We build inspection robots to order for city power utilities, a few for each customer. We need a full-size two-legged humanoid that runs on a hydrogen fuel cell and works in switch rooms laid out for people, so that staff need not stand at live cabinets.

1. Volume: 50 robots a year. A failed joint drive must be exchangeable as one unit at the customer's depot.
2. Size: at most 1.85 m tall. It must walk through a 700 mm wide opening, holding its arms as it likes.
3. Mass: at most 75 kg with gas and battery.
4. Movement: 28 powered rotary axes in body and limbs, and two hands with six drives each. Our motion software is written for that count.
5. Steps: it climbs a 200 mm step with both hands loaded.
6. Payload: 3 kg in each hand, also at arm's length.
7. Handles: it turns cabinet handles 0.9 to 1.4 m above the floor that need up to 5 N m.
8. Sight: it reads meters, and looks into cabinets that its head can't enter.
9. Energy: at least 1 kWh of electricity from one filling, from the depots' 35 MPa hydrogen supply. The drives run on a 60 V bus, as our service equipment does.
10. Stopping: a person behind the robot can cut the power of all drives and shut off the gas by one action. The computers stay on, to keep the record.
11. Hydrogen: leaked gas must find its way out of the body, and must raise a warning.
12. Weather: dusty rooms, wet ground, and showers on the way between buildings.
13. Parking: switched off, it hangs from the depot's gantry, whose two hooks are 200 mm apart.

## Design

**What the loads are**

I size for 65 kg of robot and 6 kg in the hands: 71 kg, or 700 N on one foot.

- **Step.** Thigh and shank are 340 and 365 mm. With the hip 200 mm lower than on a straight leg, the knee is bent 89° and stands 246 mm off the line from hip to ankle: 700 N x 0.246 m = 172 N m.
- **Arm's length.** The grip is 676 mm from the shoulder: 3 kg x 9.81 x 0.676 = 20 N m. An arm of about 5.5 kg, centred near 0.3 m, adds 16.

**1. Sharing out 28 axes**

Each leg gets six, each arm seven and the neck two. Six-axis arms would free two axes for a waist, but a seventh lets the elbow move aside while the hand stays on a handle. Without a waist drive, its room also goes to the gas cylinders, which start 10 mm above the torso's base plate.

**2. One kind of joint drive in five sizes**

Every axis uses a closed module: frameless motor, hollow cycloidal reducer, sealed crossed-roller output bearing, two encoders and a driver board. It is built and tested on the bench, and is to be exchanged whole. Continuous torque is taken as 0.026 MPa of air-gap shear. For the knee that is 0.026 x π/2 x 61.6² x 17 x 40 x 0.9 / 1000 = 94.8 N m, rounded down in the table.

| Module | Used at | Continuous, N m | Peak, N m |
|---|---|---|---|
| 96 mm, 6 off | hips | 45 | 130; yaw 70 |
| 110 mm, 2 off | knees | 94 | 280 |
| 62 mm, 4 off | ankles | 28 | 36 |
| 72 mm, 8 off | shoulders, arm twist, elbows | 41 | 55 to 75 |
| 54 mm, 8 off | forearms, wrists, neck | 13 | 14 |

Hip and knee modules share one driver board and cap.

**3. Three hip axes under a narrow body**

The roll modules lie in the pelvis frame, 120 mm above the pitch axis. The yaw module hangs 120 mm behind the pitch axis. Upright above the roll module it would add its own 86 mm to a pelvis that is 197 mm high from pitch axis to waist.

The price is a cranked bracket from yaw to pitch. The foot's load acts 47 mm outboard of the middle of its arm and bends it across its thickness, so the arm is 20 mm of 7075. Past 20° of toe-in the other hip must turn too.

**4. Keeping the knee's weight at the hip**

A module at the knee would put 1.45 kg of motor, gear and bearing parts alone 340 mm down a swinging leg. I put it on the outside of the thigh, in line with the hip pitch axis. A 40 mm crank and a link drive the shank as a parallelogram.

- The crank's eye sweeps a radius of 52 mm inside a 53 mm rim, so the crank can't grow.
- The lever is 40 x sin(15° + knee angle). The linkage is sized for 16 kN, which 280 N m reach at 11° and 139°. Beyond these the controller limits the torque, to 166 N m with the leg straight.
- The link is 10 x 18 mm and bowed by 10 mm: 16,000/180 + 16,000 x 10/540 = 385 MPa. It is 42CrMo4, which yields at 750.
- Its bushes see 16,000/(14 x 10) = 114 MPa, against 140 allowed.

**5. Two motors for a slim ankle**

Two modules in the shank push rods to the heel. Equal strokes give pitch, opposed strokes roll. Direct drives on the two ankle axes would put both motors at the foot, where they cost most to swing.

Together they give 2 x 36 x 40/32 = 90 N m of pitch. At 700 N the pressure may therefore lie 129 mm ahead of the ankle, not at the toe's 160; the controller keeps it there.

**6. Gas, fuel cell and peaks of power**

Two 1.5 litre cylinders, 100 mm in diameter, stand side by side between decks 104 mm apart. One of the same length and volume would need 141 mm. They hold 3 l x 24 g/l = 72 g; at 33.3 Wh/g and half converted, that is 1.2 kWh.

An 800 W air-cooled stack sits in a pack on the back. A fast loaded walk may take 27 A, or 1.6 kW, so a 54 V, 6 Ah battery covers the peaks. A resistor burns the braking energy that the battery can't take.

The stack's air goes in at one side and out at the other: 900 W at 30 K takes 25 l/s. Leaked gas leaves by louvres in the pack and slots behind the neck. A detector sits on the top plate.

**7. Stopping and parking**

The button on the back opens two relays in series and shuts the cylinder valves; the logic supply stays on. The body joints have no brakes, which saves mass in 28 modules, but a stopped robot gives way, and may fall toward the person at the button. Even on locked legs, loaded arms that drop from full reach would shift its weight back by (6 x 676 + 11 x 300)/71 = 104 mm, and the heel ends 94 mm behind the ankle. Before release the twelve leg drives must get brakes that close without current, in a shank widened for the longer ankle drives, and a fixed timer must leave the robot a moment to come to rest on both feet and lower its arms before the relays open. Both must be tried from every phase of a step, and with loaded arms stretched out.

Two M8 eyes, each rated for 140 kg, stand 200 mm apart. Straight slings clear the 150 mm wide head by 25 mm a side, less half their own thickness, so it must face forward when hung.

**8. Hands, eyes and cables**

Each hand has five linear servos and a thumb swivel, all self-locking. Depth cameras look from head, chest and right wrist, and a wide-angle one from the chest.

Power and CAN run from module to module through the hollow shafts. Outside loops cross the hip and wrist; those at the knee and elbow only lead to or from a hollow shaft. Hip and knee branches have 15 A fuses, arms and neck 8 A.

**Making 50 a year**

- Module housings, flanges and end plates: turned and drilled aluminium.
- Limb frames and brackets: milled 7075, or 6061 where loads are light. No tooling waits on a change.
- Knee crank, link and pins: 42CrMo4; pin journals are ground.
- Thigh plate and frame, and crank and cheek: dowel holes reamed through both while screwed together. Each pair keeps one number.
- Decks and stack tray: laser-cut sheet.
- Shells: printed PA12, painted. The chest would fill a whole printing chamber, so it is moulded in ABS.

**Assembly and service**

1. Build and test the modules.
2. Fit the roll drives, their brackets and the yaw drives to the pelvis.
3. Build each leg on its yaw bracket: pitch drive, thigh, knee, shank and foot. Add the ankle rods, then hang the leg on its yaw drive.
4. Fit base plate, side plates, shoulder drives and top plate.
5. Slide in the cylinders from behind, add the decks and fuel cell, and leak-test the gas system while it is open to view.
6. Fit the torso shells, then arms, neck and head, threading each cable as its joint goes on.
7. Zero the joints.

For service, the side insets come off first; four screws then free the chest, and four the back, once the vent pipe is unscrewed and the purge hose pulled off. The leads of the chest's wide-angle camera and of the back's button, switch and charging socket must be unplugged too.

**Check against the brief**

1. Volume: 50 robots take 1,400 drives a year; the bench hours for them are still to be worked out. Exchange of drives: not met yet, and to be tested. Drives held from behind are closed by the same screws that hold them, the wrists' and knees' drives by those of their covers, threaded cables need their plugs pinned again, and the shoulder's collar and drum are glued to their drives. Before release all drives so closed must get closing screws of their own, the depots must get a pin tool and a wiring plan, and the collar and drum must be screwed on instead of glued. The model printed below has none of these changes yet: it still lacks the closing screws and has the collar and drum glued, and it also lacks the leg brakes, the widened shank and the timer of section 7.
2. Size: height met, 1,660 mm standing and 1,668 with straight legs. With the forearms raised forward it is about 585 mm wide, which leaves 57 mm a side for its sway: to be tested.
3. Mass: not shown yet. The budget is 60 kg and my estimate about 65, which leaves 10 for the leg brakes; to be weighed, and the loads at the top worked out again with the brakes' mass.
4. Axes: met, 28 and two times six.
5. Step: to be tested. The knee has 280 N m for 172, but only briefly, as 94 is continuous. With the hip above the foot, the ankle is tilted up by 42° of its 45°. Hip roll needs 700 N x 0.08 m = 56 N m on one leg, above its continuous 45, so it can't stand so for long. How hot both drives get over the step must be worked out before release.
6. Payload: to be tested. The shoulder needs 36 N m of its continuous 41, but the arm's mass is an estimate. For the grip, four straight fingers, whose linked tips turn 5/3 as fast, give only 4 x 100 N x 8/(40 + 46 x 5/3) = 27 N for 29 N. They must close with the servos' brief peak of 160 N, which gives 44 N, or get stronger servos.
7. Handles: within reach, as the shoulder is 1,330 mm up and the grip still gets 522 mm forward at 0.9 m. The forearm gives 13 N m; grip to be tested.
8. Sight: to be tested. The wrist camera's lead can kink beside the bus in the right shoulder's tube. Its twist over that joint's 270° must be worked out; if it is too much, the lead needs a way outside the tube.
9. Energy: 1.2 kWh by calculation, to be tested. The 60 V bus follows the battery from 45 to 63 V; whether the buyer's service equipment takes that is still to be asked.
10. Stop: met for power and gas; the fall named above remains a hazard.
11. Hydrogen: to be tested with leaks in pack and torso, for trapped gas and for the detector's warning.
12. Weather: to be tested. Hip and ankle drives have lids and seals; the arms rely on their shells. The stack breathes through open vents and must get a dust filter, which isn't in the model yet.
13. Gantry: spacing and strength met. The neck has no brake, so whether the head stays clear of the slings is to be tested; if not, the neck needs a catch.

Two more trade-offs: with the knee folded past 125° the foot may point down by only 10°, or a rod end meets the knee's cap. The thigh plate seats at two levels, so some pairs may need fitting by hand until the step between the two gets a tolerance.

design.py (build123d, millimetres) builds the pieces and their assembly, and ends with product, the parts list, where each made piece names the folder of its shop programs. Its other words: bodies: what moves as one, the first standing still; joins: how the copies of a body hold; joints: a tree, each at 0 in the pose drawn; loops: pins that close a linkage; couples: gears, screws, belts and cables; order: each copy with the way it comes from, and how far; show: about six seconds of the product at work; yearly: how many are made in a year; spec: the ratings, loads, sizes and flows of such a product; drives: what moves each axis; tools: tool points with their payload; balances: it walks, flies, swims or balances; harnesses: wires and cables with their ends, holds and runs, cut to length; tolerances: datums, sizes and fits that matter, by piece. Part 1 of 5:

FILE: design.py
"""Full-size bipedal inspection humanoid with a hydrogen fuel cell: 28 rotary axes and two six-drive hands.

x points to the robot's left, y to its back, z up. Limb pieces are drawn for the left side, hanging straight, about their link's first axis.
"""

import math
from bisect import bisect
from collections import defaultdict
from contextlib import contextmanager
from dataclasses import dataclass
from functools import cache
from itertools import accumulate
from types import SimpleNamespace

from build123d import *


X, Y, Z = Vector(1, 0, 0), Vector(0, 1, 0), Vector(0, 0, 1)
CUT, KEEP = Mode.SUBTRACT, Mode.INTERSECT
FAR = 2000


def sin(degrees):
    return math.sin(math.radians(degrees))


def cos(degrees):
    return math.cos(math.radians(degrees))


# ================================================================ skeleton
HEIGHT = 1660
LEG_X = 140
THIGH, SHANK = 340, 365
ANKLE_Y, ANKLE_Z, ANKLE_STEP = 22, 64, 14
HIP_FLEX, KNEE_FLEX = 7.5, 17
ANKLE_FLEX = KNEE_FLEX - HIP_FLEX
HIP_Y = ANKLE_Y - SHANK * sin(ANKLE_FLEX) + THIGH * sin(HIP_FLEX)
HIP_Z = ANKLE_Z + SHANK * cos(ANKLE_FLEX) + THIGH * cos(HIP_FLEX)
ROLL_X, ROLL_RISE = 60, 120
YAW_X, YAW_BACK = 57, 120  # so far in that the thigh swings past the yaw module to 90 degrees back
PELVIS_RISE = 197
WAIST_Z = HIP_Z + PELVIS_RISE
SHOULDER_X, SHOULDER_Z = 235, 1330
UPPER_ARM, ELBOW_AHEAD, FOREARM, WRIST_STEP = 235, 18, 225, 66
NECK_Z = 1505
ARM_POSE = {"left arm": (4, 10, 12, 0, 1, -10), "right arm": (7, 19, 13, 12, -4, -2)}

# ================================================================ skin
# Rows of a lofted body: z, half width, front y, back y, fullness (2 is an ellipse, 6 nearly square)
WALL, TORSO_WALL, SEAM = 2, 2.5, 0.4
TORSO_ROWS = [(900, 112, -92, 72, 3), (960, 134, -104, 84, 3.4), (1050, 149, -116, 90, 3.3), (1150, 161, -126, 98, 3.2), (1250, 166, -132, 104, 3.2),
              (1300, 163, -131, 102, 3.2), (1340, 156, -124, 96, 3), (1364, 146, -112, 88, 2.8), (1377, 126, -92, 76, 2.6), (1385, 88, -60, 58, 2.4)]
PACK_ROWS = [(1068, 92, 20, 172, 4), (1082, 110, 10, 196, 4.5), (1120, 121, 4, 212, 5), (1200, 125, 0, 218, 5), (1310, 125, 0, 218, 5),
             (1350, 120, 4, 210, 4.5), (1365, 110, 10, 197, 4), (1372, 90, 20, 174, 3.5)]
NECK_HALF = 42  # between the wings
NECK_ROWS = [(1385, 72, -60, 52, 2.8), (1410, 52, -58, 49, 2.6), (1432, 39, -50, 45, 2.2), (1455, 38, -47, 41, 2.2), (1476, 38, -45, 39, 2.2)]
WING_ROWS = [(1378, 108, -18, 30, 3), (1392, 82, -13, 27, 3.4), (1410, 63, -8, 24, 4), (1432, 52, -4, 21, 5), (1458, 47, 0, 18, 6)]
HEAD_ROWS = [(1450, 44, -98, 10, 2.3), (1475, 60, -103, 46, 2.4), (1500, 68, -108, 62, 2.4), (1530, 73, -112, 73, 2.4), (1565, 75, -111, 78, 2.3),
             (1600, 70, -100, 73, 2.3), (1630, 55, -79, 58, 2.2), (1650, 35, -53, 35, 2.1), (HEIGHT, 11, -22, 4, 2)]
THIGH_ROWS = [(-366, 49, -52, 18, 3.5), (-345, 53, -59, 31, 3.5), (-315, 53, -63, 33, 3.5), (-284, 48, -64, 26, 3.6), (-244, 38, -65, 20, 4), (-204, 34, -67, 19, 4),
              (-163, 33, -70, 21, 4), (-123, 33, -71, 27, 4), (-83, 33, -71, 42, 4.4), (-40, 33, -70, 61, 5), (0, 33, -68, 68, 5), (25, 33, -63, 63, 5),
              (45, 33, -51, 51, 5), (58, 32, -35, 35, 5), (65, 30, -20, 20, 5), (67, 27, -10, 10, 5)]
SHANK_ROWS = [(-354, 21, -19, 19, 4), (-325, 21, -22, 21, 3.6), (-275, 21, -31, 23, 3), (-225, 23, -42, 23, 3), (-185, 31, -50, 23, 3), (-152, 43, -55, 23, 4.5),
              (-110, 44, -56, 23, 5), (-60, 44, -56, 22, 5), (-30, 42, -52, 16, 4.5)]
UPPER_ARM_ROWS = [(-141, 42, -41, 42, 2.1), (-110, 42, -43, 43, 2.2), (-80, 42, -43, 43, 2.4), (-50, 41, -45, 45, 2.8), (-12, 37, -47, 47, 3)]
ELBOW_ROWS = [(-230, 29, -22, 20, 3.2), (-210, 39, -24, 27, 3.2), (-190, 41, -28, 35, 3), (-165, 42, -34, 41, 2.5), (-142, 42, -40, 42, 2.1)]
CUFF_ROWS = [(-100, 39, -38, 39, 2.1), (-80, 42, -38, 39, 2.3), (-60, 44, -34, 38, 2.8), (-40, 44, -35, 33, 3.2), (-20, 43, -38, 24, 3.5), (-4, 40, -38, 17, 3.5)]
FOREARM_ROWS = [(-256, 30, -41, 30, 3.4), (-225, 32, -42, 31, 3.2), (-190, 34, -42.5, 33, 2.8), (-140, 37, -40.5, 37, 2.4), (-101, 39, -38, 39, 2.1)]
PALM_ROWS = [(-164, 18.5, -44, 44, 8), (-145, 18.5, -44, 44, 8), (-115, 18, -44, 44, 7), (-85, 19, -41, 41, 5), (-65, 23, -34, 34, 3.5), (-47, 25, -28, 28, 2.5)]


def section(z, half, front, back, n):
    """A full oval at height z, as a front and a back curve."""
    mid, edges = (front + back) / 2, []
    for deep in (back - mid, front - mid):
        turns = [k * 180 / 400 for k in range(401)]
        fine = [Vector(half * math.copysign(abs(cos(t)) ** (2 / n), cos(t)), mid + deep * (abs(sin(t)) ** (2 / n) if 0 < t < 180 else 0), z) for t in turns]
        run = [0, *accumulate((b - a).length for a, b in zip(fine, fine[1:]))]
        spots = [(bisect(run, s := run[-1] * k / 12) - 1, s) for k in range(1, 12)]
        points = [fine[0], *(fine[i] + (fine[i + 1] - fine[i]) * ((s - run[i]) / (run[i + 1] - run[i])) for i, s in spots), fine[-1]]
        ways = [Vector(0, way * math.copysign(run[-1] / 12, deep), 0) for way in (1, -1)]
        edges.append(Edge.make_spline(points, ways, parameters=list(range(13)), scale=False))
    return Wire(edges)


def even(rows, count=20):
    """Rows at even steps, on curves that pass through the given ones and never overshoot them."""
    steps = [math.hypot(b[0] - a[0], max(abs(v - u) for u, v in zip(a[1:4], b[1:4]))) for a, b in zip(rows, rows[1:])]
    rates = [[(v - u) / h for u, v in zip(a, b)] for a, b, h in zip(rows, rows[1:], steps)]
    slopes = [rates[0], *([2 * p * q / (p + q) if p * q > 0 else 0 for p, q in zip(a, b)] for a, b in zip(rates, rates[1:])), rates[-1]]
    out = []
    for i in range(count):
        s, k = i * sum(steps) / (count - 1), 0
        while k < len(steps) - 1 and s > steps[k]:
            s, k = s - steps[k], k + 1
        t, h = s / steps[k], steps[k]
        out.append([(1 + 2 * t) * (1 - t) ** 2 * a + t * (1 - t) ** 2 * h * p + t * t * (3 - 2 * t) * b + t * t * (t - 1) * h * q
                    for a, b, p, q in zip(rows[k], rows[k + 1], slopes[k], slopes[k + 1])])
    return out


def skin(rows):
    return Solid.make_loft([section(*row) for row in even(rows)])


def room(rows, wall=WALL, shut=()):
    """The hollow inside skin(rows). It runs out past each end, unless that end ("bottom", "top") is shut."""
    rows, inner = even(rows), []
    for k, row in enumerate(rows):
        a, b = rows[max(k - 1, 0)], rows[min(k + 1, len(rows) - 1)]
        leans = [math.atan2(way * (b[i] - a[i]), b[0] - a[0]) for i, way in ((1, 1), (2, -1), (3, 1))]
        rise = wall * math.sin(max(leans, key=abs))
        half, front, back = ((wall - rise * math.sin(lean)) / math.cos(lean) for lean in leans)
        inner.append([row[0] + rise, row[1] - half, row[2] + front, row[3] - back, row[4]])
    inner[0][0] = rows[0][0] + (wall if "bottom" in shut else -0.2)
    inner[-1][0] = rows[-1][0] - (wall if "top" in shut else -0.2)
    return Solid.make_loft([section(*row) for row in inner])


# ================================================================ features
def seat(origin, out, toward=None):
    """A place on a face: its z points out of the face, and its -y the way that a cable leaves."""
    return Location(Plane(origin, z_dir=out) if toward is None else Plane(origin, x_dir=Vector(out).cross(Vector(toward)), z_dir=out))


def circle_of(place, d, count, start=0, z=0):
    """Places on a bolt circle."""
    return [place * Pos(d / 2 * cos(start + 360 * k / count), d / 2 * sin(start + 360 * k / count), z) for k in range(count)]


def lifted(places, height):
    return [place * Pos(0, 0, height) for place in places]


OVER = Rot(0, 180, 0)


def disc(d, u=0, v=0):
    return Face(Wire.make_circle(d / 2, Plane((u, v, 0))))


def outline(*corners):
    """A polygon through corners (u, v), or (u, v, radius) where it is rounded."""
    face = Face(Wire.make_polygon([(*corner[:2], 0) for corner in corners]))
    for u, v, *radius in corners:
        if radius and radius[0]:
            face = face.fillet_2d(radius[0], [face.vertices().sort_by_distance((u, v, 0))[0]])
    return face


def oblong(u0, u1, v0, v1, radius=0):
    return outline((u0, v0, radius), (u1, v0, radius), (u1, v1, radius), (u0, v1, radius))


def belt(*wheels):
    """The outline of a belt that runs anticlockwise round circles (u, v, radius); a negative radius presses in from outside."""
    spans = []
    for (u, v, r), (p, q, s) in zip(wheels, wheels[1:] + wheels[:1]):
        turn = math.atan2(q - v, p - u) - math.acos((r - s) / math.hypot(p - u, q - v))
        out = Vector(math.cos(turn), math.sin(turn))
        spans.append((Vector(u, v) + out * r, Vector(p, q) + out * s))
    edges = []
    for (a, b), (c, _) in zip(spans, spans[1:] + spans[:1]):
        edges += [Edge.make_line(a, b), *([Edge.make_tangent_arc(b, b - a, c)] if (c - b).length > 1e-6 else [])]
    return Face(Wire(edges))


def slot(u, v, p, q, width):
    return belt((u, v, width / 2), (p, q, width / 2))


def grown(sketch, by):
    return Face(sketch.outer_wire().offset_2d(by, Kind.INTERSECTION))


def across(axis, at, sketch):
    """A sketch in (y, z), (x, z) or (x, y), laid across that axis."""
    return Pos(axis * at) * ((Plane.YZ if axis.X else Plane.XZ if axis.Y else Plane.XY) * sketch)


def prism(axis, start, end, sketch):
    return Solid.extrude(across(axis, start, sketch), axis * (end - start))


def along(axis, start, end, sketch, mode=Mode.ADD):
    """Extrudes one sketch, or several, along an axis."""
    extrude([across(axis, start, face) for face in (sketch if isinstance(sketch, list) else [sketch])], amount=end - start, dir=axis, mode=mode)


def lathe(profile, place=Location()):
    """A round body from corners (radius, z) or (radius, z, rounding)."""
    return place * Solid.revolve(Plane.XZ * outline(*profile), 360, Axis.Z)


def turn(*profile, mode=Mode.ADD):
    revolve(Plane.XZ * outline(*profile), Axis.Z, mode=mode)


def barrel(place, radius, half, edge):
    return lathe([(0, -half), (radius, -half, edge), (radius, half, edge), (0, half)], place)


def drill(places, d, depth):
    """Holes that go down from each place."""
    add([lathe([(0, 0), (0, -depth), (d / 2, -depth), (d / 2, 0)], place) for place in places], mode=CUT)


CLEAR = {2: 2.4, 2.5: 2.9, 3: 3.4, 4: 4.5, 5: 5.5, 6: 6.6}
SUNK_HEAD = 2.24  # ISO 10642: head diameter to thread


def countersink(places, thread, depth):
    rim, hole = SUNK_HEAD * thread / 2, CLEAR[thread] / 2
    add([lathe([(0, 0), (0, -depth), (hole, -depth), (hole, hole - rim), (rim, 0)], place) for place in places], mode=CUT)


POST_D, POST_WELL, POST_FLOOR, POST_REACH = 9.4, 6.4, 2, 110  # M3 screw posts of the shells


def hollow(outside, inside, posts=(), ribs=()):
    """A shell: the outer bodies less their rooms, with its ribs, and with a screw post from each place on the frame out to the skin."""
    add(outside)
    cavity = inside[0].fuse(*inside[1:]) if inside[1:] else inside[0]
    solid = [*ribs, *(post * Solid.make_cylinder(POST_D / 2, POST_REACH) for post in posts)]
    add(cavity.cut(*solid) if solid else cavity, mode=CUT)
    well = [(0, -1), (CLEAR[3] / 2, -1), (CLEAR[3] / 2, POST_FLOOR), (POST_WELL / 2, POST_FLOOR), (POST_WELL / 2, POST_REACH), (0, POST_REACH)]
    if posts:
        add([lathe(well, post) for post in posts], mode=CUT)


BUSH_L, BUSH_WALL, BUSH_SQUEEZE, LEG_CABLE, ARM_CABLE = 6, 1.5, 0.25, 10, 6
SLIT = 1.2


def cable_port(place, cable, length=BUSH_L, slit=0):
    """A boss in a shell for a cable bush. Wires that are laid before the shell goes on come in one by one, through a slit to its edge."""
    r = cable / 2 + BUSH_WALL + WALL
    add(lathe([(0, 0), (0, -length), (r, -length), (r, 0)], place))
    drill(lifted([place], 4), 2 * r - SEAM, 4)
    drill([place], cable + 2 * BUSH_WALL, length + 3)
    if slit:
        add(place * prism(Z, -length - 3, 4, oblong(-SLIT / 2, SLIT / 2, -slit, 0)), mode=CUT)


def ring_seam(rows, z):
    """A groove round a lofted shell."""
    add(prism(Z, z - 0.6, z + 0.6, disc(300)) - room(rows, 0.7), mode=CUT)


EVERYWHERE = oblong(-FAR, FAR, -FAR, FAR)


def keep_side(axis, at, way, posts=()):
    """Keeps what lies on one side of a seam, and the screw posts that reach across it."""
    side = prism(axis, at + way * SEAM / 2, way * FAR, EVERYWHERE)
    add(side.fuse(*(post * Solid.make_cylinder(POST_D / 2 + 0.3, POST_REACH) for post in lifted(posts, -0.1))) if posts else side, mode=KEEP)


def leaning(shape, lean):
    with BuildPart() as aslant:
        add(lean * shape)
    return aslant.part


def mirrored(shape):
    with BuildPart() as other:
        add(shape)
        mirror(about=Plane.YZ, mode=Mode.REPLACE)
    return other.part


# ================================================================ standard parts
SOCKET = {2: 1.5, 2.5: 2, 3: 2.5, 4: 3, 5: 4, 6: 5}
CAP_HEAD = {2: 3.8, 2.5: 4.5, 3: 5.5, 4: 7, 5: 8.5, 6: 10}


def make_screw(standard, d, length):
    with BuildPart() as screw:
        tip = [(0, -length), (0.38 * d, -length), (d / 2, 0.12 * d - length)]
        if standard == "ISO4762":
            top, head = d, [(d / 2, 0), (CAP_HEAD[d] / 2, 0), (CAP_HEAD[d] / 2, d)]
        elif standard == "ISO10642":
            top, head = 0, [(d / 2, (1 - SUNK_HEAD) * d / 2), (SUNK_HEAD * d / 2, 0)]
        elif standard == "ISO7380":
            top, head = 0.55 * d, [(d / 2, 0), (0.95 * d, 0), (0.87 * d, 0.22 * d), (0.45 * d, 0.55 * d)]
        else:
            top, head = 0.83 * d, [(d / 2, 0), (0.95 * d, 0), (0.95 * d, 0.48 * d), (0.62 * d, 0.83 * d)]
        turn(*tip, *head, (0, top))
        with BuildSketch(Plane.XY.offset(top)):
            RegularPolygon((SOCKET[d] if standard == "ISO4762" else 0.64 * d) / 2, 6, major_radius=False)
        extrude(amount=-0.4 * d, mode=CUT)
    return screw.part


def make_set_screw(d, length):
    with BuildPart() as screw:
        turn((0, -length), (0.38 * d, -length), (d / 2, 0.12 * d - length), (d / 2, 0), (0, 0))
        with BuildSketch():
            RegularPolygon(d / 4, 6, major_radius=False)
        extrude(amount=-0.4 * d, mode=CUT)
    return screw.part


def make_ring(bore, outside, length):
    """Bearing rings, bushes, spacers and magnet rings."""
    with BuildPart() as ring:
        turn((bore / 2, 0), (outside / 2, 0), (outside / 2, length), (bore / 2, length))
    return ring.part


def make_inner_ring(bore, outside, width):
    return make_ring(bore, bore + 0.32 * (outside - bore), width)


def make_outer_ring(bore, outside, width):
    return make_ring(bore + 0.32 * (outside - bore) + 0.06, outside, width)


# Plugs: width, height, and how far they go in
PLUGS = {"JST GH 4": (6.2, 4.2, 3), "JST PH 2": (5.8, 4.5, 4.5), "JST PH 4": (9.8, 4.5, 4.5), "JST PH 6": (13.8, 4.5, 4.5), "JST PH 12": (25.8, 4.5, 4.5),
         "XT30": (10.2, 5.2, 6), "XT60": (15.5, 8.2, 8), "RJ45": (11.7, 8.2, 13), "fitting": (6, 6, 8)}


def socket(place, plug):
    width, height, depth = (size + 0.2 for size in PLUGS[plug])
    add(place * prism(Z, -depth, 0, disc(width) if plug == "fitting" else oblong(-width / 2, width / 2, -height / 2, height / 2)), mode=CUT)
    for contact in {"XT60": [disc(3.5, -3.6), disc(3.5, 3.6)], "RJ45": [oblong(-4, 4, 2, height / 2)]}.get(plug, []):
        add(place * prism(Z, -depth, -0.5, contact))


def make_cable_bush(cable):
    r, w = cable / 2, BUSH_WALL
    with BuildPart() as bush:
        turn((r, -BUSH_L), (r + w - 0.3, -BUSH_L), (r + w + BUSH_SQUEEZE, 1 - BUSH_L), (r + w + BUSH_SQUEEZE, 0), (r + 2 * w, 0), (r + 1.5 * w, w), (r, w))
    return bush.part


def make_pin(d, length):
    with BuildPart() as pin:
        turn((0, 0), (0.44 * d, 0), (d / 2, 0.1 * d), (d / 2, length - 0.1 * d), (0.44 * d, length), (0, length))
    return pin.part


# ================================================================ joint modules
# A module's z is its axis: the housing's face is at 0, the output above it, motor and driver below.
PRESS, SLIP, GLUE = 0.04, 0.02, 0.06  # on the diameter
BEARING_FIT = 0.01  # interference of bearing seats: k5 shafts, N7 bores
LEAD_IN = 0.4
BOARD = 1.6
BEARING_WALL, SPIGOT, END_PLATE, CAP_END = 6, 3, 10, 1.4
DOWEL_PROUD, BACK_DOWEL_SEAT, TUBE_SEAT = 3, 5, 4
CLAMP_GAP, NIP = 0.1, 0.03  # flange and carrier stay apart, and the outer ring stands proud of its recess, so that the screws clamp both rings
EYELET_WALL, EYELET_SEAT, EYELET_SUNK = 0.3, 3, 0.7
AIR_GAP, BALL_WIDTH, SHAFT_FLAT, SHAFT_SHORT = 0.4, 5, 0.4, 1.8
RING_WALL, CARRIER_T, ECCENTRIC_WALL = 4.5, 2.5, 4
PEG, PEG_L = 3.5, 3.5  # pegs of the pin ring and the stator, in the housing's wall
TUBE_BUSH_L = 4
TERMINAL, TERMINAL_HOLE, TERMINAL_SLEEVE = 1.2, 1.6, 2.2
MAGNET_WALL, MAGNET_L = 2, 2.5  # 20 to 65 mT at the output's sensor
CODE_DISC_Z, CODE_DISC_T, CODE_DISC_WIDE = 2.7, 0.6, 7  # 1.8 over the rotor's optical sensor
GAP_SHEAR, GEAR_EFFICIENCY = 0.026, 0.9  # MPa in the air gap that a motor gives without end; three times that for seconds


@dataclass(frozen=True)
class Module:
    d: int
    nose: int  # how far the output face stands before the housing
    roller: tuple  # crossed-roller bearing: bore, outside, width
    proud: float  # how far that bearing stands out of the housing; its rim is the module's pilot
    ball: tuple  # rotor bearing: number, bore, outside
    gears: float  # length of the cycloidal set
    ratio: int  # lobes of its discs; the ring has one pin more
    motor: tuple  # stator outside, stator bore, rotor bore, stack, end turns
    tube: int  # outside of the cable tube
    mount: tuple  # thread, bolt circle, count
    output: tuple  # thread, bolt circle, count
    dowel: int
    clamp: tuple  # screws from the flange into the carrier: thread, length, bolt circle, angles in half a turn
    hub: float  # how far the carrier reaches into the output bearing
    cap: tuple  # outside, inside, room over the board, thread, bolt circle
    sockets: tuple  # x and y of the board's two bus sockets, which face its middle, and y of their plugs' backs
    grams: tuple  # stator, rotor, pin ring, discs with carrier, eccentric, output bearing
    pilot: int = 0  # recess in the output face, where the link pulls hard across it

    @property
    def rated(self):
        """N m at the output, without end."""
        return math.floor(GAP_SHEAR * math.pi / 2 * (self.motor[1] - AIR_GAP) ** 2 * self.motor[3] * self.ratio * GEAR_EFFICIENCY / 1000)

    @property
    def roller_back(self):
        return self.proud - self.roller[2]

    @property
    def flange_back(self):
        return self.roller_back + self.hub + CLAMP_GAP

    @property
    def wall_front(self):
        return self.roller_back - self.gears

    @property
    def wall_back(self):
        return self.wall_front - BEARING_WALL

    @property
    def stack_front(self):
        return self.wall_back - 0.5 - self.motor[4]

    @property
    def stack_back(self):
        return self.stack_front - self.motor[3]

    @property
    def plate_front(self):
        return self.stack_back - 0.5 - self.motor[4]

    @property
    def plate_back(self):
        return self.plate_front - END_PLATE

    @property
    def back(self):
        return self.plate_back - BOARD - self.cap[2] - CAP_END

    @property
    def tube_back(self):
        """In the smallest module the plugs slide in over the tube, so its eyelet lies sunk in the encoder's ring."""
        return self.plate_back - BOARD + EYELET_SUNK * (self is SMALL)

    @property
    def stepped(self):
        """The knee's and the ankle's modules take the cap of the next smaller size, so their end plates have screws of their own."""
        return self.cap[0] < self.d

    @property
    def window(self):
        """Radius of the opening in the cap, which the wires' loop from the plug to the tube needs."""
        return max(self.cap[0] / 4, 18)

    @property
    def board_d(self):
        return self.cap[1] - 1

    @property
    def board_bore(self):
        return self.tube + 2 * MAGNET_WALL + 1

    @property
    def board_screws(self):
        return [(way * (self.board_d / 2 - 3), 0) for way in (1, -1)]

    @property
    def terminals(self):
        return [((self.board_d / 2 - 4) * sin(turn), (4 - self.board_d / 2) * cos(turn)) for turn in (-38, 0, 38)]

    @property
    def ring_d(self):
        return self.roller[1] - 2

    @property
    def back_dowel(self):
        """Diameter and length."""
        return (4, 32) if self.cap[3] == 4 else (3, 28)

    def ring_pegs(self):
        return circle_of(Location(), self.ring_d - RING_WALL, self.mount[2], 180 / self.mount[2], self.wall_front)

    def stator_peg(self):
        return (self.motor[0] + self.motor[1]) / 4, 0

    def back_dowels(self, z, place=Location()):
        """Two that are not opposite each other, so that the module fits one way round."""
        return circle_of(place * Pos(0, 0, z) * OVER, self.cap[4], 3, 30)[:2]

    def cap_screws(self, place=Location(), over=0):
        return circle_of(place * Pos(0, 0, self.back - over) * OVER, self.cap[4], 4, 45)

    def plate_screws(self, z):
        return circle_of(Pos(0, 0, z) * OVER, self.d - 2 * self.cap[3] - 1, 4) if self.stepped else circle_of(Pos(0, 0, z) * OVER, self.cap[4], 4, 45)

    def mount_screws(self, place=Location()):
        return circle_of(place, *self.mount[1:], z=self.nose - 1)

    def output_screws(self, place=Location(), over=0):
        return circle_of(place, *self.output[1:], 180 / self.output[2], self.nose + over)

    def clamp_screws(self, z=None):
        """At their heads' seats, unless another height is named."""
        _, length, circle, angles = self.clamp
        return [place for angle in angles for place in circle_of(Location(), circle, 2, angle, self.roller_back - CARRIER_T + 0.3 + length if z is None else z)]

    def dowels(self, place=Location(), over=0):
        return circle_of(place, self.output[1], 2, z=self.nose + over)


SMALL = Module(54, 5, (25, 41, 8), 2.5, (6801, 12, 21), 9.5, 50, (43, 27, 20, 10, 2), 8, (3, 47.5, 6), (3, 19, 4), 4, (3, 8, 18, (90,)), 1.5,
               (54, 43, 7, 2.5, 48.5), (5.6, 15.8, 4.8), (62, 16, 30, 31, 10, 50))
# The ankle's module is rated for the 27 N m of each step; at its peak, its discs are pressed less than the next size's are at theirs.
ANKLE = Module(62, 5, (40, 51, 5), 1, SMALL.ball, 15, 60, (50, 31, 24, 14, 2), 8, (3, 56.5, 6), (4, 28, 4), 5, (3, 8, 31, (90,)), 1.5,
               SMALL.cap, SMALL.sockets, (120, 27, 66, 98, 16, 27))
MEDIUM = Module(72, 6, (50, 61, 5), 1, (6802, 15, 24), 16, 70, (60, 37, 29, 12, 3), 10, (3, 66.5, 6), (4, 36, 4), 5, (3, 8, 41, (22.5, 90, 157.5)), 1.5,
                (72, 60, 8, 3, 66), (7, 23, 12), (160, 34, 85, 152, 20, 32))
# Four M4 screws clamp the inner ring with 23 kN: it lifts at 350 N m of tilt, and the hip's yaw asks 190.
LARGE = Module(96, 9, (60, 76, 8), 1, (6803, 17, 26), 18, 36, (80, 52, 42, 13, 3.5), 12, (5, 86, 6), (5, 42, 6), 6, (4, 12, 49, (60, 120)), 2,
               (96, 80, 12, 4, 88), (8.8, 31.5, 13), (290, 66, 125, 287, 26, 90))
KNEE = Module(110, 7, (60, 90, 13), 4, (6803, 17, 26), 16, 40, (94, 62, 50, 17, 3), 12, (5, 100, 8), (5, 44, 6), 8, LARGE.clamp, 2,
              LARGE.cap, LARGE.sockets, (490, 130, 135, 372, 24, 300), 28)
# The two buses: what each pin carries, the wires' gauge, and the amps of the slow fuse before them
HEAVY_BUS = SimpleNamespace(pins="+++H---L", gauge=20, amps=15)  # Micro-Fit 2x4, 5 A a contact
LIGHT_BUS = SimpleNamespace(pins="+-+-+-HL", gauge=24, amps=8)  # JST PHD 2x4, 3 A a contact
SOCKET_PEG = (2.35, 5.8)  # Micro-Fit: its pegs, from the middle of its pins
ANKLE_SOCKET = (0, -15)  # on the large board: the fused outlet that the knee's module has for the ankles
MODULES = (SMALL, ANKLE, MEDIUM, LARGE, KNEE)


def make_housing(m):
    r, roller, ball, stator, back, c = m.d / 2, (m.roller[1] - BEARING_FIT) / 2, (m.ball[2] - BEARING_FIT) / 2, m.motor[0] / 2, m.plate_front - SPIGOT, LEAD_IN
    gear = m.ring_d / 2
    with BuildPart() as housing:
        turn((r - c, 0), (roller + c, 0), (roller, -c), (roller, m.roller_back), (gear, m.roller_back), (gear, m.wall_front),
             (ball - 1.5, m.wall_front), (ball - 1.5, m.wall_front - 1), (ball, m.wall_front - 1), (ball, m.wall_back + c), (ball + c, m.wall_back),
             (stator - 1, m.wall_back), (stator - 1, m.stack_front), (stator, m.stack_front), (stator, back + c), (stator + c, back),
             (r - c, back), (r, back + c), (r, -c))
        drill(circle_of(Location(), *m.mount[1:]), m.mount[0], 2 * m.mount[0] + 1.5)
        drill(m.plate_screws(back), m.cap[3], 11)
        drill([*m.ring_pegs(), Pos(*m.stator_peg(), m.wall_back) * OVER], PEG, PEG_L + 1)
        if not m.stepped:
            drill(m.back_dowels(back), m.back_dowel[0], BACK_DOWEL_SEAT + 1.5)
    return housing.part


def make_output_flange(m):
    """It is pressed into its bearing on the bench. Its clamp screws then draw the carrier up against the inner ring's other face."""
    r, bore, flare, back, c = (m.roller[0] + BEARING_FIT) / 2, m.tube / 2 - 0.5, 2, m.flange_back, LEAD_IN
    pilot, floor, thread = m.pilot / 2, m.nose - DOWEL_PROUD - 0.5, m.clamp[0]
    mouth = [(pilot + c, m.nose), (pilot, m.nose - c), (pilot, floor), (bore, floor)] if m.pilot else [(bore + flare, m.nose), (bore, m.nose - flare)]
    with BuildPart() as flange:
        turn((r + 1.5 - c, m.nose), *mouth, (bore, back + TUBE_SEAT), (m.tube / 2 + GLUE / 2, back + TUBE_SEAT),
             (m.tube / 2 + GLUE / 2, back + c), (m.tube / 2 + GLUE / 2 + c, back), (r - c, back), (r, back + c),
             (r, m.proud), (r + 1.5, m.proud), (r + 1.5, m.nose - c))
        drill(m.output_screws(), m.output[0], m.nose - back)
        drill(m.dowels(), m.dowel, m.nose - back)
        drill(m.clamp_screws(m.nose), CLEAR[thread], m.nose - back)
        drill(lifted(m.clamp_screws(), 10), CAP_HEAD[thread] + 0.3, 10)
    return flange.part


def make_cable_tube(m):
    """Turns with the output: it keeps the cable off the rotor and carries the output encoder's ring. A bush in the rotor shaft holds its tail."""
    with BuildPart() as tube:
        along(Z, m.tube_back, m.flange_back + TUBE_SEAT, disc(m.tube))
        along(Z, m.back, m.nose, disc(m.tube - 1), CUT)
    return tube.part


def make_tube_eyelet(m):
    """Covers the rim at the tube's tail with a round lip, where wires run through."""
    r = (m.tube - 1 - GLUE) / 2
    bore = m.tube / 2 - 0.5 - EYELET_WALL
    rim, lip = (m.tube / 2, EYELET_SUNK) if m is SMALL else (m.tube / 2 + MAGNET_WALL, MAGNET_WALL + 0.5)
    with BuildPart() as eyelet:
        turn((bore, -EYELET_SEAT), (r, -EYELET_SEAT), (r, 0), (rim, 0), (rim, lip), (bore, lip, lip))
    return eyelet.part


def make_tube_bush(m):
    return make_ring(m.tube + 0.15, m.tube + 2 + PRESS, TUBE_BUSH_L)


def make_rotor_shaft(m):
    r, bore, hub, c = (m.ball[1] + BEARING_FIT) / 2, m.tube / 2 + 0.4, (m.motor[2] - GLUE) / 2, 0.3
    nose, tip, tail = (m.ball[1] - 1 - GLUE) / 2, m.roller_back - 3, m.plate_back + SHAFT_SHORT
    bush = m.tube / 2 + 1
    with BuildPart() as shaft:
        turn((bore, tip), (bore, tail + TUBE_BUSH_L), (bush, tail + TUBE_BUSH_L), (bush, tail + c), (bush + c, tail), (r - c, tail), (r, tail + c), (r, m.plate_front), (r + 1, m.plate_front), (r + 1, m.stack_back),
             (hub - c, m.stack_back), (hub, m.stack_back + c), (hub, m.stack_front), (hub + 1, m.stack_front), (hub + 1, m.stack_front + 1.5),
             (r + 1, m.stack_front + 1.5), (r + 1, m.wall_back), (r, m.wall_back), (r, m.wall_front + 0.5), (nose, m.wall_front + 0.5), (nose, tip - c), (nose - c, tip))
        along(Z, m.wall_front + 0.5, tip, oblong(-FAR, SHAFT_FLAT - nose, -FAR, FAR), CUT)
    return shaft.part


def make_end_plate(m):
    r, ball, spigot, c = m.d / 2, (m.ball[2] - BEARING_FIT) / 2, (m.motor[0] - 4 * SLIP) / 2, LEAD_IN
    ear = m.board_screws[0][0]
    recess = disc(m.cap[1] - 3).cut(*(Rot(0, 0, turned) * disc(8, ear + 1.5) for turned in (0, 180))).face()
    recess = recess.fillet_2d(2.2, recess.vertices())
    with BuildPart() as plate:
        turn((spigot - c, m.plate_front), (ball + c, m.plate_front), (ball, m.plate_front - c), (ball, m.plate_front - 5), (ball - 1.5, m.plate_front - 5),
             (ball - 1.5, m.plate_back), (r - c, m.plate_back), (r, m.plate_back + c), (r, m.plate_front - SPIGOT), (spigot, m.plate_front - SPIGOT), (spigot, m.plate_front - c))
        along(Z, m.plate_back, m.plate_front - BEARING_WALL, recess, CUT)
        along(Z, m.plate_back, m.plate_front, [disc(3, *at) for at in m.terminals], CUT)
        along(Z, m.plate_back, m.plate_front, [disc(2, *at) for at in m.board_screws], CUT)
        drill(m.plate_screws(m.plate_back), CLEAR[m.cap[3]], END_PLATE - SPIGOT)
        if m.stepped:
            drill(m.plate_screws(m.plate_back), CAP_HEAD[m.cap[3]] + 0.3, m.cap[3] + 0.2)
            drill(circle_of(Pos(0, 0, m.plate_back) * OVER, m.cap[4], 4, 45), m.cap[3], END_PLATE)
        else:
            drill(m.back_dowels(m.plate_back), m.back_dowel[0], END_PLATE - SPIGOT)
    return plate.part


def make_driver_cap(m):
    """The wires leave through its middle, or through the notch in its side."""
    r, inside, window, notch, c = m.cap[0] / 2, m.cap[1] / 2, m.window, m.cap[0] / 6, LEAD_IN
    height = m.plate_back - m.back
    with BuildPart() as cap:
        turn((r - c, 0), (inside, 0), (inside, CAP_END - height), (window, CAP_END - height), (window, c - height), (window + c, -height), (r - c, -height), (r, c - height), (r, -c))
        along(Z, CAP_END - height, 0, oblong(-notch, notch, -r, 0), CUT)
        drill(circle_of(Location(), m.cap[4], 4, 45), CLEAR[m.cap[3]], height)
        drill(m.back_dowels(-height), m.back_dowel[0], height)
    return cap.part


def make_window_lid():
    """Shuts the cap of a hip module that no shell covers."""
    r = LARGE.window - 0.1
    with BuildPart() as lid:
        turn((0, 5), (0, 3.4), (r - 1.6, 3.4), (r - 1.6, -CAP_END), (r, -CAP_END), (r, 0), (r + 7, 0), (r + 7, 1), (r + 1, 5))
    return lid.part


def make_ankle_lid():
    """Shuts the cap of an ankle module. It is flat, because the rod passes over it."""
    r = SMALL.window - 0.1
    with BuildPart() as lid:
        turn((0, 1.4), (0, 0), (r - 1.4, 0), (r - 1.4, -CAP_END), (r, -CAP_END), (r, 0), (r + 3.5, 0), (r + 3.5, 1), (r + 3, 1.4))
    return lid.part


NOTCH_SEAL_T = 5
# Seals of the caps' notches: the module, and the diameter and places of the holes for its cables
NOTCH_SEALS = {"Notch seal": (LARGE, 5, (0,)), "Upper ankle seal": (ANKLE, 3.6, (-4.5, 4.5)), "Lower ankle seal": (ANKLE, 3.6, (0,))}


def make_notch_seal(m, cable, places):
    """Shuts the notch of a cap round its cables; it is slit with a knife, and bedded in sealant."""
    half, high = m.cap[0] / 6 + 0.5, (BOARD + m.cap[2]) / 2 + 0.7
    with BuildPart() as seal:
        along(Z, 0, NOTCH_SEAL_T, oblong(-half, half, -high, high))
        along(Z, 0, NOTCH_SEAL_T, [disc(cable, x) for x in places], CUT)
    return seal.part


def mount_radius(m):
    return math.ceil(m.mount[1] / 2 + SUNK_HEAD * m.mount[0] / 2 + 0.8)


def mount_holes(m, place):
    """In a wall that holds a module by its face: the bore, the pilot recess that clamps the bearing, and the screw holes."""
    r, floor = m.roller[1] / 2, m.proud - NIP
    add(lathe([(0, 0), (r + SLIP, 0), (r + SLIP, floor), (r - 2, floor), (r - 2, m.nose), (0, m.nose)], place), mode=CUT)
    countersink(m.mount_screws(place), m.mount[0], m.nose - 1)


def output_holes(m, place, thick, sunk=False, cable=True):
    """In a link on a module's output flange: screw holes, dowel holes and the cable's way."""
    if sunk:
        countersink(m.output_screws(place, thick), m.output[0], thick)
    else:
        drill(m.output_screws(place, thick), CLEAR[m.output[0]], thick)
    drill(m.dowels(place, thick), m.dowel, thick)
    if cable:
        drill([place * Pos(0, 0, m.nose + thick)], m.tube + 5, thick)


def back_holes(m, place, thick):
    """In a plate that holds a module by its back. Two dowels through cap and end plate locate the housing on it, and take the torque."""
    drill(m.back_dowels(m.back - thick, place), m.back_dowel[0], thick)
    drill(m.cap_screws(place, thick), CLEAR[m.cap[3]], thick)
    drill([place * Pos(0, 0, m.back)], 2 * m.window, thick)


def make_bearing_ring(m):
    """Clamps the output bearing of a module that is held by its back."""
    with BuildPart() as ring:
        along(Z, 0, m.nose - 1, disc(2 * mount_radius(m) - 1))
        mount_holes(m, Location())
    return ring.part


def make_driver_board(m):
    with BuildPart() as board:
        along(Z, 0, BOARD, disc(m.board_d))
        along(Z, 0, BOARD, [disc(m.board_bore), *(disc(2.2, *at) for at in m.board_screws), *(disc(TERMINAL_HOLE, *at) for at in m.terminals)], CUT)
        if m.cap == LARGE.cap:
            along(Z, 0, BOARD, [disc(3, way * m.sockets[0] + side * SOCKET_PEG[0], m.sockets[1] - SOCKET_PEG[1]) for way in (1, -1) for side in (1, -1)], CUT)
    return board.part


def make_stator(m):
    """A peg of its potting clocks it in the housing; its terminals are sleeved where they pass the end plate."""
    outside, bore, turns = (m.motor[0] - GLUE) / 2, m.motor[1] / 2, m.motor[4]
    with BuildPart() as stator:
        turn((outside, m.stack_front), (outside - 1.6, m.stack_front), (outside - 1.6, m.stack_front + turns), (bore + 1.5, m.stack_front + turns), (bore, m.stack_front),
             (bore, m.stack_back), (bore + 1.5, m.stack_back - turns), (outside - 1.6, m.stack_back - turns), (outside - 1.6, m.stack_back), (outside, m.stack_back))
        along(Z, m.plate_back - BOARD - 0.5, m.stack_back, [disc(TERMINAL, *at) for at in m.terminals])
        along(Z, m.plate_front - BEARING_WALL - 1, m.stack_back, [disc(TERMINAL_SLEEVE, *at) for at in m.terminals])
        along(Z, m.stack_front, m.wall_back + PEG_L, disc(PEG - GLUE, *m.stator_peg()))
    return stator.part


def make_rotor(m):
    return make_ring(m.motor[2], m.motor[1] - 2 * AIR_GAP, m.motor[3])


def make_pin_ring(m):
    """The cycloidal set is bought, and drawn without pins and lobes. The ring's pegs give its torque to the housing: 840 N each at the knee's peak."""
    r, bore, rim = m.ring_d / 2 - SLIP, m.ring_d / 2 - RING_WALL, m.roller_back - CARRIER_T - 0.3
    with BuildPart() as ring:
        turn((bore, m.wall_front), (r, m.wall_front), (r, m.roller_back - 0.2), (r - 2, m.roller_back - 0.2), (r - 2, rim), (bore, rim))
        along(Z, m.wall_front - PEG_L, m.wall_front, [disc(PEG - SLIP, peg.position.X, peg.position.Y) for peg in m.ring_pegs()])
    return ring.part


def make_eccentric(m):
    """With its two needle bearings, drawn as the room that they sweep. Its bore has the flat of the rotor shaft."""
    r, length = (m.ball[1] - 1) / 2, m.gears - CARRIER_T - 1
    with BuildPart() as eccentric:
        add(make_ring(2 * r, 2 * (r + ECCENTRIC_WALL), length))
        along(Z, 0, length, oblong(-r - 0.5, SHAFT_FLAT - r, -3, 3))
    return eccentric.part


def carrier_threads(m):
    """Places, diameter and depth."""
    return m.clamp_screws(m.roller_back + m.hub), m.clamp[0], m.hub + CARRIER_T + 0.3


def make_carrier(m):
    """With its two lobed discs. Its hub slides into the output bearing, and its two drive pins through the flange and on into the link."""
    under, hub, top, c = m.roller_back - CARRIER_T, (m.roller[0] - SLIP) / 2, m.roller_back + m.hub, LEAD_IN
    with BuildPart() as carrier:
        along(Z, under, m.roller_back, disc(m.roller[0] + 3))
        along(Z, m.wall_front + 0.5, under, disc(m.ring_d - 2 * RING_WALL - 0.4))
        along(Z, m.wall_front, under, disc(m.ball[1] - 1 + 2 * ECCENTRIC_WALL + 0.4), CUT)
        turn((0, m.roller_back), (hub, m.roller_back), (hub, top - c), (hub - c, top), (0, top))
        along(Z, under, top, disc(m.tube + 1), CUT)
        along(Z, top, m.nose + DOWEL_PROUD, [disc(m.dowel - SLIP, way * m.output[1] / 2) for way in (1, -1)])
        drill(*carrier_threads(m))
    return carrier.part


def make_code_disc(m):
    """The rotor is read by light, so that the output's ring is the only magnet at the board. Its hub ends flush with the shaft."""
    bore, r, face = (m.ball[1] + GLUE) / 2, m.ball[1] / 2, CODE_DISC_Z
    with BuildPart() as wheel:
        turn((bore, SHAFT_SHORT), (r + 1, SHAFT_SHORT), (r + 1, face), (r + CODE_DISC_WIDE, face), (r + CODE_DISC_WIDE, face + CODE_DISC_T), (bore, face + CODE_DISC_T))
    return wheel.part


def make_output_encoder_ring(m):
    return make_ring(m.tube + GLUE, m.tube + 2 * MAGNET_WALL, MAGNET_L)


# ================================================================ arms
# From the shoulder to the elbow, sizes count from the shoulder's centre; from there on, from the forearm's axis at the elbow's height.
THICK_CHEEK, CHEEK, THIN_CHEEK, ROOT_PAD = 9, 6, 5, 4
ARM_DECK, YOKE_DECK = 10, 8
CHANNEL_HALF, CHANNEL_RIB, CHANNEL_FOOT, CHANNEL_WEB = 17.5, 3, 8, 7  # of the forearm link
SHOULDER_PITCH = seat((-53, 0, 0), X, Y)
SHOULDER_ROLL = seat((0, -21, 0), -Y, -X)
SHOULDER_ROLL_OUT = seat((0, -21, 0), -Y, -Z)
ARM_TWIST = seat((0, 0, -135), -Z, -Y)
ELBOW = seat((27, -ELBOW_AHEAD, -UPPER_ARM), X, Z)
ELBOW_OUT = seat((27, -ELBOW_AHEAD, 0), X, Y)
FOREARM_TWIST = seat((0, 0, -121), -Z, Y)
WRIST_1 = seat((0, -25, -FOREARM), -Y, Z)
WRIST_2 = seat((-25, 0, -FOREARM - WRIST_STEP), -X, Y)
SHOULDER_R, SHOULDER_HALF, SHOULDER_EDGE = 47, 57, 20
DRUM_R, DRUM_HALF = 44, 26
SADDLE_R, SADDLE_X, SADDLE_Y, SADDLE_HALF = 41.5, 20, 13, 26  # of the shoulder bracket
ELBOW_R, ELBOW_HALF, CUFF_HALF = 41, 32.5, 45.5
WRIST_R, WRIST_END = 29.5, 5
HAND_FLANGE_Z, HAND_FLANGE, HAND_PILOT, HAND_CIRCLE = -46, 8, 20, 31.5
# Screw posts of each half shell, by the side that it lies on
UPPER_ARM_POSTS = {-1: [seat((x, -27 - THICK_CHEEK, -33), -Y) for x in (-12, 12)], 1: [seat((x, -27, -52), Y) for x in (-14, 14)]}
ELBOW_POSTS = {1: [seat((32, y, -160), X) for y in (-8, 12)], -1: [seat((27 - ROOT_PAD, y, -178), -X) for y in (-8, 8)]}
CUFF_POSTS = {1: [seat((39, -12, -28), X), seat((39, 6, -54), X)], -1: [seat((33 - ROOT_PAD, y, z), -X) for y, z in ((-7, -51), (7, -48))]}
FOREARM_SLOT, FOREARM_BAND_Z = (5, -183), -114
FOREARM_POSTS = {-1: [seat((way * FOREARM_SLOT[0], -30 - CHANNEL_WEB, FOREARM_SLOT[1]), -Y) for way in (1, -1)], 1: [seat((x, -30, -167), Y) for x in (-9, 9)]}


def both(posts):
    return [*posts[1], *posts[-1]]


def make_shoulder_bracket():
    """From the pitch output to the roll module. A saddle goes two thirds of the way round the module, and ties its ring to the whole length of the foot.

    The elbow's 75 N m give it 150 MPa, and pull on each M3 screw with 0.8 kN.
    """
    foot, wall, half = SHOULDER_PITCH.position.X + MEDIUM.nose, SHOULDER_ROLL.position.Y, SADDLE_HALF
    front, end = wall - MEDIUM.nose + 1, 19
    with BuildPart() as bracket:
        along(Y, front, end, disc(2 * SADDLE_R))
        along(Y, front, end, oblong(foot, 0, -half, half))
        fillet(bracket.edges().filter_by(Axis.Y).filter_by_position(Axis.X, foot + 1, -20), 9)
        along(Y, wall, FAR, disc(MEDIUM.d + 1), CUT)
        along(Y, wall + ROOT_PAD, FAR, oblong(SADDLE_X, FAR, -FAR, FAR), CUT)
        along(Y, SADDLE_Y, FAR, oblong(foot + CHEEK, FAR, -FAR, FAR), CUT)
        along(Y, wall + ROOT_PAD, FAR, oblong(foot + CHEEK, 0, 5.5 - half, half - 5.5, 4.2), CUT)
        mount_holes(MEDIUM, SHOULDER_ROLL)
        drill(MEDIUM.output_screws(SHOULDER_PITCH, CHEEK), CLEAR[4], CHEEK)
        drill([dowel * OVER for dowel in MEDIUM.dowels(SHOULDER_PITCH)], MEDIUM.dowel, DOWEL_PROUD + 1)
        along(X, foot, -30, [disc(MEDIUM.tube + 5), oblong(0, end, -5, 5)], CUT)
    return bracket.part


def make_upper_arm_link():
    """From the roll output to the back of the twist module. The shoulder's peak torque gives 125 MPa in its cheek."""
    face, deck, half = SHOULDER_ROLL.position.Y - MEDIUM.nose, ARM_TWIST.position.Z - MEDIUM.back, 23
    with BuildPart() as link:
        along(Y, face - THICK_CHEEK, face, belt((0, 0, 26), (-half, deck + ARM_DECK, 0), (half, deck + ARM_DECK, 0)))
        along(Z, deck, deck + ARM_DECK, belt((0, 0, MEDIUM.d / 2), (-half, face - THICK_CHEEK, 0), (half, face - THICK_CHEEK, 0)))
        output_holes(MEDIUM, SHOULDER_ROLL_OUT, THICK_CHEEK, sunk=True)
        back_holes(MEDIUM, ARM_TWIST, ARM_DECK)
        along(Y, face - THICK_CHEEK, face, slot(0, -42, 0, -53, 9), CUT)
        drill(both(UPPER_ARM_POSTS), 3, THICK_CHEEK)
    return link.part

def make_elbow_link():
    """From the twist output to the elbow module."""
    foot, wall, r = ARM_TWIST.position.Z - MEDIUM.nose, ELBOW.position.X, mount_radius(MEDIUM)
    outer, half = wall + MEDIUM.nose - 1, 20
    with BuildPart() as link:
        along(X, wall - ROOT_PAD, outer, belt((half, foot - THICK_CHEEK, 0), (-half, foot - THICK_CHEEK, 0), (-26.5, -187, -10), (-ELBOW_AHEAD, -UPPER_ARM, r), (22, -202, -12)))
        along(X, 0, wall, disc(2 * r + 8, -ELBOW_AHEAD, -UPPER_ARM), CUT)
        along(Z, foot - THICK_CHEEK, foot, belt((0, 0, 24), (outer, -half, 0), (outer, half, 0)))
        mount_holes(MEDIUM, ELBOW)
        output_holes(MEDIUM, ARM_TWIST, THICK_CHEEK)
        drill(both(ELBOW_POSTS), 3, outer - wall + ROOT_PAD)
    return link.part


def make_forearm_yoke():
    """From the elbow output to the back of the forearm's twist module."""
    face, deck, half = ELBOW_OUT.position.X + MEDIUM.nose, FOREARM_TWIST.position.Z - SMALL.back, 14
    with BuildPart() as yoke:
        along(X, face - ROOT_PAD, face + CHEEK, belt((-ELBOW_AHEAD, 0, 24), (-half - 14, -42, -14), (-half, deck + YOKE_DECK, 0), (half, deck + YOKE_DECK, 0), (half - 16, -30, 14)))
        along(X, 0, face, oblong(-FAR, FAR, -ELBOW_R - 2, FAR), CUT)
        along(Z, deck, deck + YOKE_DECK, belt((0, 0, SMALL.d / 2 + 1), (face + CHEEK, -half, 0), (face + CHEEK, half, 0)))
        output_holes(MEDIUM, ELBOW_OUT, CHEEK, sunk=True)
        along(X, face, face + CHEEK, oblong(-ELBOW_AHEAD, half, -5, 5), CUT)
        back_holes(SMALL, FOREARM_TWIST, YOKE_DECK)
        drill(both(CUFF_POSTS), 3, CHEEK + ROOT_PAD)
    return yoke.part


def make_forearm_link():
    """From the forearm's twist output to the first wrist output: a channel whose ribs grow with the bending moment."""
    foot, face, half, rib_end = FOREARM_TWIST.position.Z - SMALL.nose, WRIST_1.position.Y - SMALL.nose, CHANNEL_HALF, WRIST_R + 3.5 - FOREARM
    front, under = face - CHANNEL_WEB, foot - CHANNEL_FOOT
    with BuildPart() as link:
        along(X, -half, half, outline((front + 3, foot), (front + 3, under), (front, -174), (front, -FOREARM), (face, -FOREARM), (face, rib_end, 6.5), (face + 12, rib_end, 4),
                                      (15, under), (15, foot)))
        along(Y, front, face, disc(2 * half, 0, -FOREARM))
        along(Y, face, FAR, oblong(CHANNEL_RIB - half, half - CHANNEL_RIB, -FOREARM, under, 4.2), CUT)
        output_holes(SMALL, FOREARM_TWIST, CHANNEL_FOOT)
        drill(SMALL.dowels(FOREARM_TWIST, CHANNEL_FOOT + 1), SMALL.dowel, 2)
        output_holes(SMALL, WRIST_1, CHANNEL_WEB, sunk=True, cable=False)
        drill(both(FOREARM_POSTS), 3, CHANNEL_WEB)
    return link.part


def make_wrist_cross():
    """Holds both wrist modules, at right angles."""
    r, wall, thick, middle = mount_radius(SMALL), WRIST_1.position.Y, SMALL.nose - 1, -FOREARM - WRIST_STEP / 2
    with BuildPart() as cross:
        along(Y, wall - thick, wall, belt((0, -FOREARM, r), (wall - thick, middle + 3, 0), (wall - thick, middle, 0), (16, middle, 0), (24.5, middle + 3, -8.5)))
        along(X, wall - thick, wall, belt((0, -FOREARM - WRIST_STEP, r), (24.5, middle - 3, -8.5), (16, middle, 0), (wall - thick, middle, 0), (wall - thick, middle - 3, 0)))
        along(Z, middle - 3, middle + 3, oblong(wall - thick, 16, wall - thick, 16))
        mount_holes(SMALL, WRIST_1)
        mount_holes(SMALL, WRIST_2)
    return cross.part


HAND_OUT = Pos(0, 0, FOREARM + WRIST_STEP) * WRIST_2
HAND_SCREWS = circle_of(Pos(0, 0, HAND_FLANGE_Z + HAND_FLANGE), HAND_CIRCLE, 4)
HAND_DOWEL = Pos(HAND_CIRCLE / 2 * cos(45), HAND_CIRCLE / 2 * sin(45), HAND_FLANGE_Z)
CAMERA_ARM_SCREWS = [seat((25, y, HAND_FLANGE_Z + HAND_FLANGE / 2), X) for y in (-9, 9)]


def make_hand_bracket():
    """It has a dowel hole for the left hand and one for the right."""
    face, top, half = HAND_OUT.position.X - SMALL.nose, HAND_FLANGE_Z + HAND_FLANGE, 16.5
    with BuildPart() as bracket:
        along(X, face - THIN_CHEEK, face, belt((0, 0, half), (-half, top, 0), (half, top, 0)))
        along(Z, HAND_FLANGE_Z, top, outline((face - THIN_CHEEK, -half), (face, -half, 10), (0, -26, 24), (25, -14), (25, 14), (0, 26, 24), (face, half, 10), (face - THIN_CHEEK, half)))
        output_holes(SMALL, HAND_OUT, THIN_CHEEK, sunk=True, cable=False)
        along(Z, HAND_FLANGE_Z, top, disc(HAND_PILOT), CUT)
        drill(HAND_SCREWS, CLEAR[5], HAND_FLANGE)
        drill([Rot(0, 0, turned) * HAND_DOWEL * OVER for turned in (0, -90)], 5, HAND_FLANGE)
        drill(CAMERA_ARM_SCREWS, 3, 7)
    return bracket.part


def make_shoulder_drum():
    """The black middle of the shoulder, slipped over the roll module."""
    bore = MEDIUM.d / 2 + 0.1
    with BuildPart() as drum:
        add(lathe([(DRUM_R, -DRUM_HALF), (DRUM_R, DRUM_HALF), (bore, DRUM_HALF), (bore, DRUM_HALF - 12), (bore + WALL, DRUM_HALF - 12), (bore + WALL, DRUM_HALF - WALL),
                   (DRUM_R - WALL, DRUM_HALF - WALL), (DRUM_R - WALL, -DRUM_HALF)], seat((0, 0, 0), Y, Z)))
        along(Y, -FAR, FAR, oblong(-FAR, 0, -SADDLE_HALF - 3, SADDLE_HALF + 3), CUT)
    return drum.part


def make_upper_arm_shell(way):
    """Front (-1) or back (1) half, with its cheek of the shoulder."""
    axis = seat((0, 0, 0), Y, X)
    with BuildPart() as shell:
        hollow([skin(UPPER_ARM_ROWS), barrel(axis, SHOULDER_R, SHOULDER_HALF, SHOULDER_EDGE)],
               [room(UPPER_ARM_ROWS), barrel(axis, SHOULDER_R - WALL, SHOULDER_HALF - WALL, SHOULDER_EDGE - WALL)], UPPER_ARM_POSTS[way])
        along(Y, -DRUM_HALF - 1.5, DRUM_HALF + 1.5, outline((0, 0), (60, -6), (60, 60), (-60, 60), (-60, -46), (-30, -46)), CUT)
        keep_side(Y, 2, way, UPPER_ARM_POSTS[way])
    return shell.part


def make_elbow_shell(way):
    axis = seat((0, -ELBOW_AHEAD, -UPPER_ARM), X, Y)
    with BuildPart() as shell:
        hollow([skin(ELBOW_ROWS), barrel(axis, ELBOW_R, ELBOW_HALF + 1, 0)], [room(ELBOW_ROWS), barrel(axis, ELBOW_R - WALL, 50, 0)], ELBOW_POSTS[way])
        along(X, way * ELBOW_HALF, way * FAR, slot(-ELBOW_AHEAD, -UPPER_ARM, 10, -UPPER_ARM - 60, 2 * ELBOW_R + 4), CUT)
        along(X, 18, FAR, oblong(-24, -17, -198, -192), CUT)
        keep_side(X, 0, way, ELBOW_POSTS[way])
    return shell.part


CUFF_EXIT, CUFF_PORT = seat((40, 24, 0), Y, -X), seat((-6, 37, -44), Y, X)  # the elbow's cable leaves the cuff, and enters it again


def make_cuff_shell(way):
    """The top of the forearm, with its cheek of the elbow."""
    axis, gap = seat((0, -ELBOW_AHEAD, 0), X, Y), ELBOW_HALF + 0.8
    with BuildPart() as shell:
        hollow([skin(CUFF_ROWS), barrel(axis, ELBOW_R, CUFF_HALF, 10)], [room(CUFF_ROWS), barrel(axis, ELBOW_R - WALL, CUFF_HALF - WALL, 10 - WALL)], CUFF_POSTS[way])
        along(X, -gap, gap, outline((-80, -54), (-22, -54), (-22, -34), (80, -34), (80, 80), (-80, 80)), CUT)
        cable_port(CUFF_EXIT, ARM_CABLE, 12, slit=8)
        cable_port(CUFF_PORT, ARM_CABLE, slit=10)
        keep_side(X, 4, way, CUFF_POSTS[way])
    return shell.part


FOREARM_PORT = seat((0, 35, -184), Y, -Z)


def make_forearm_shell(way):
    """The front half goes on down as the wrist's cheek."""
    cheek = WRIST_1.position.Y - SMALL.nose + 0.2
    with BuildPart() as shell:
        hollow([skin(FOREARM_ROWS)], [room(FOREARM_ROWS)], FOREARM_POSTS[way])
        along(Y, -FAR, FAR, belt((0, -FOREARM, 25), (120, 0, 0), (-120, 0, 0)), KEEP)
        along(Y, cheek, FAR, [disc(2 * WRIST_R + 4, 0, -FOREARM), oblong(-60, 60, -FAR, 25 - FOREARM)], CUT)
        cable_port(FOREARM_PORT, ARM_CABLE, slit=12)
        ring_seam(FOREARM_ROWS, FOREARM_BAND_Z)
        along(Y, -FAR, FOREARM_POSTS[-1][0].position.Y - POST_FLOOR, slot(-FOREARM_SLOT[0], FOREARM_SLOT[1], *FOREARM_SLOT, POST_WELL + 0.2), CUT)
        keep_side(Y, 4, way, FOREARM_POSTS[way])
    return shell.part


WRIST_END_PORTS = [seat((x, -7, SMALL.back - WRIST_END - 3), -Z) for x in (7, -7)]
WRIST_SIDE_PORT = seat((0, -WRIST_R - 4, SMALL.back + 6), -Y)


def make_wrist_cover(side_port):
    """A cup over a wrist module, under its cap screws. The cable leaves at the side, or else through the end; slits run from there to its rim."""
    bore, end = SMALL.d / 2 + 0.4, SMALL.back - WRIST_END
    with BuildPart() as cover:
        turn((WRIST_R, -SEAM), (bore, -SEAM), (bore, SMALL.back), (0, SMALL.back), (0, end - 1), (WRIST_R - 9, end - 1, 6), (WRIST_R, end + 2, 3))
        drill(SMALL.cap_screws(over=WRIST_END + 2), 5.2, WRIST_END)
        drill(SMALL.cap_screws(over=2), CLEAR[2.5], 2)
        for port in [WRIST_SIDE_PORT] if side_port else WRIST_END_PORTS:
            cable_port(port, ARM_CABLE)
        if side_port:
            along(X, -SLIT / 2, SLIT / 2, oblong(-FAR, 0, WRIST_SIDE_PORT.position.Z, 0), CUT)
        else:
            x, y, _ = WRIST_END_PORTS[0].position
            along(Z, -FAR, 0, [oblong(-x, x, y - SLIT / 2, y + SLIT / 2), oblong(-SLIT / 2, SLIT / 2, -FAR, y)], CUT)
    return cover.part


# ================================================================ hands
# A finger counts from its knuckle: it points down
KNUCKLES = [(-31, -174), (-10.5, -176), (10.5, -174), (31, -172)]  # y and z, from the second wrist axis
FINGER_W, FINGER_R, PHALANX, FINGER_TIP, THUMB_TIP = 17, 7.5, 40, 46, 28
FINGER_SWING, FINGER_ROD_X = 80, 8
FINGER_ROD_Z = FINGER_ROD_X * sin(FINGER_SWING / 2) / cos(FINGER_SWING / 2)
LINK_ROOT, LINK_TIP = (-5, 4), (5, 4 - PHALANX)
LINK_LENGTH = math.dist(LINK_ROOT, LINK_TIP)
TONGUE, LINK_Y, LINK_T, FORK = (-2.5, 2.5), 2.7, 1.5, (-2.75, 4.45)
SERVO, SERVO_PIVOT = (2, 14, 8, 12, 49), 52  # x from and to, half width, z from and to; z of the pin in its rear fork
PALM_X, PALM_T = -8, 3
BASE_SCREWS = [seat((PALM_X, 0, z), -X) for z in (23, 44)]
THUMB_AXIS, THUMB_TILT, THUMB_TURN, THUMB_ROOT = (-30, -20, -78), 36, 22, 68
THUMB_UNIT = Rot(0, THUMB_TILT, 0) * Pos(0, 0, -THUMB_ROOT) * Rot(0, 0, 180)
SWIVEL_SCREWS = [seat((PALM_X, THUMB_AXIS[1], z), X) for z in (-60, -72)]
HAND_BOARD, HAND_BOARD_SIZE = seat((PALM_X + 4, 0, -92), X, -Z), (52, 32)
HAND_BOARD_HOLES = [(-23, 0), (23, 0)]
HAND_SOCKETS = {"J1": (-7, 2), "J2": (7, 2), "J3": (-20, -11), "J4": (-9, -11), "J5": (9, -11), "J6": (20, -11), "J7": (-15, 11), "J8": (0, 11), "J9": (15, 11)}
PALM_POSTS = {1: [seat((PALM_X, y, -102), X) for y in (-34, 34)], -1: [seat((PALM_X - PALM_T, y, z), -X) for y, z in ((8, -68), (0, -140))]}
THUMB_WAY, PALM_TIES = (-8, -70), [(21, -63.5), (21, -70.5)]
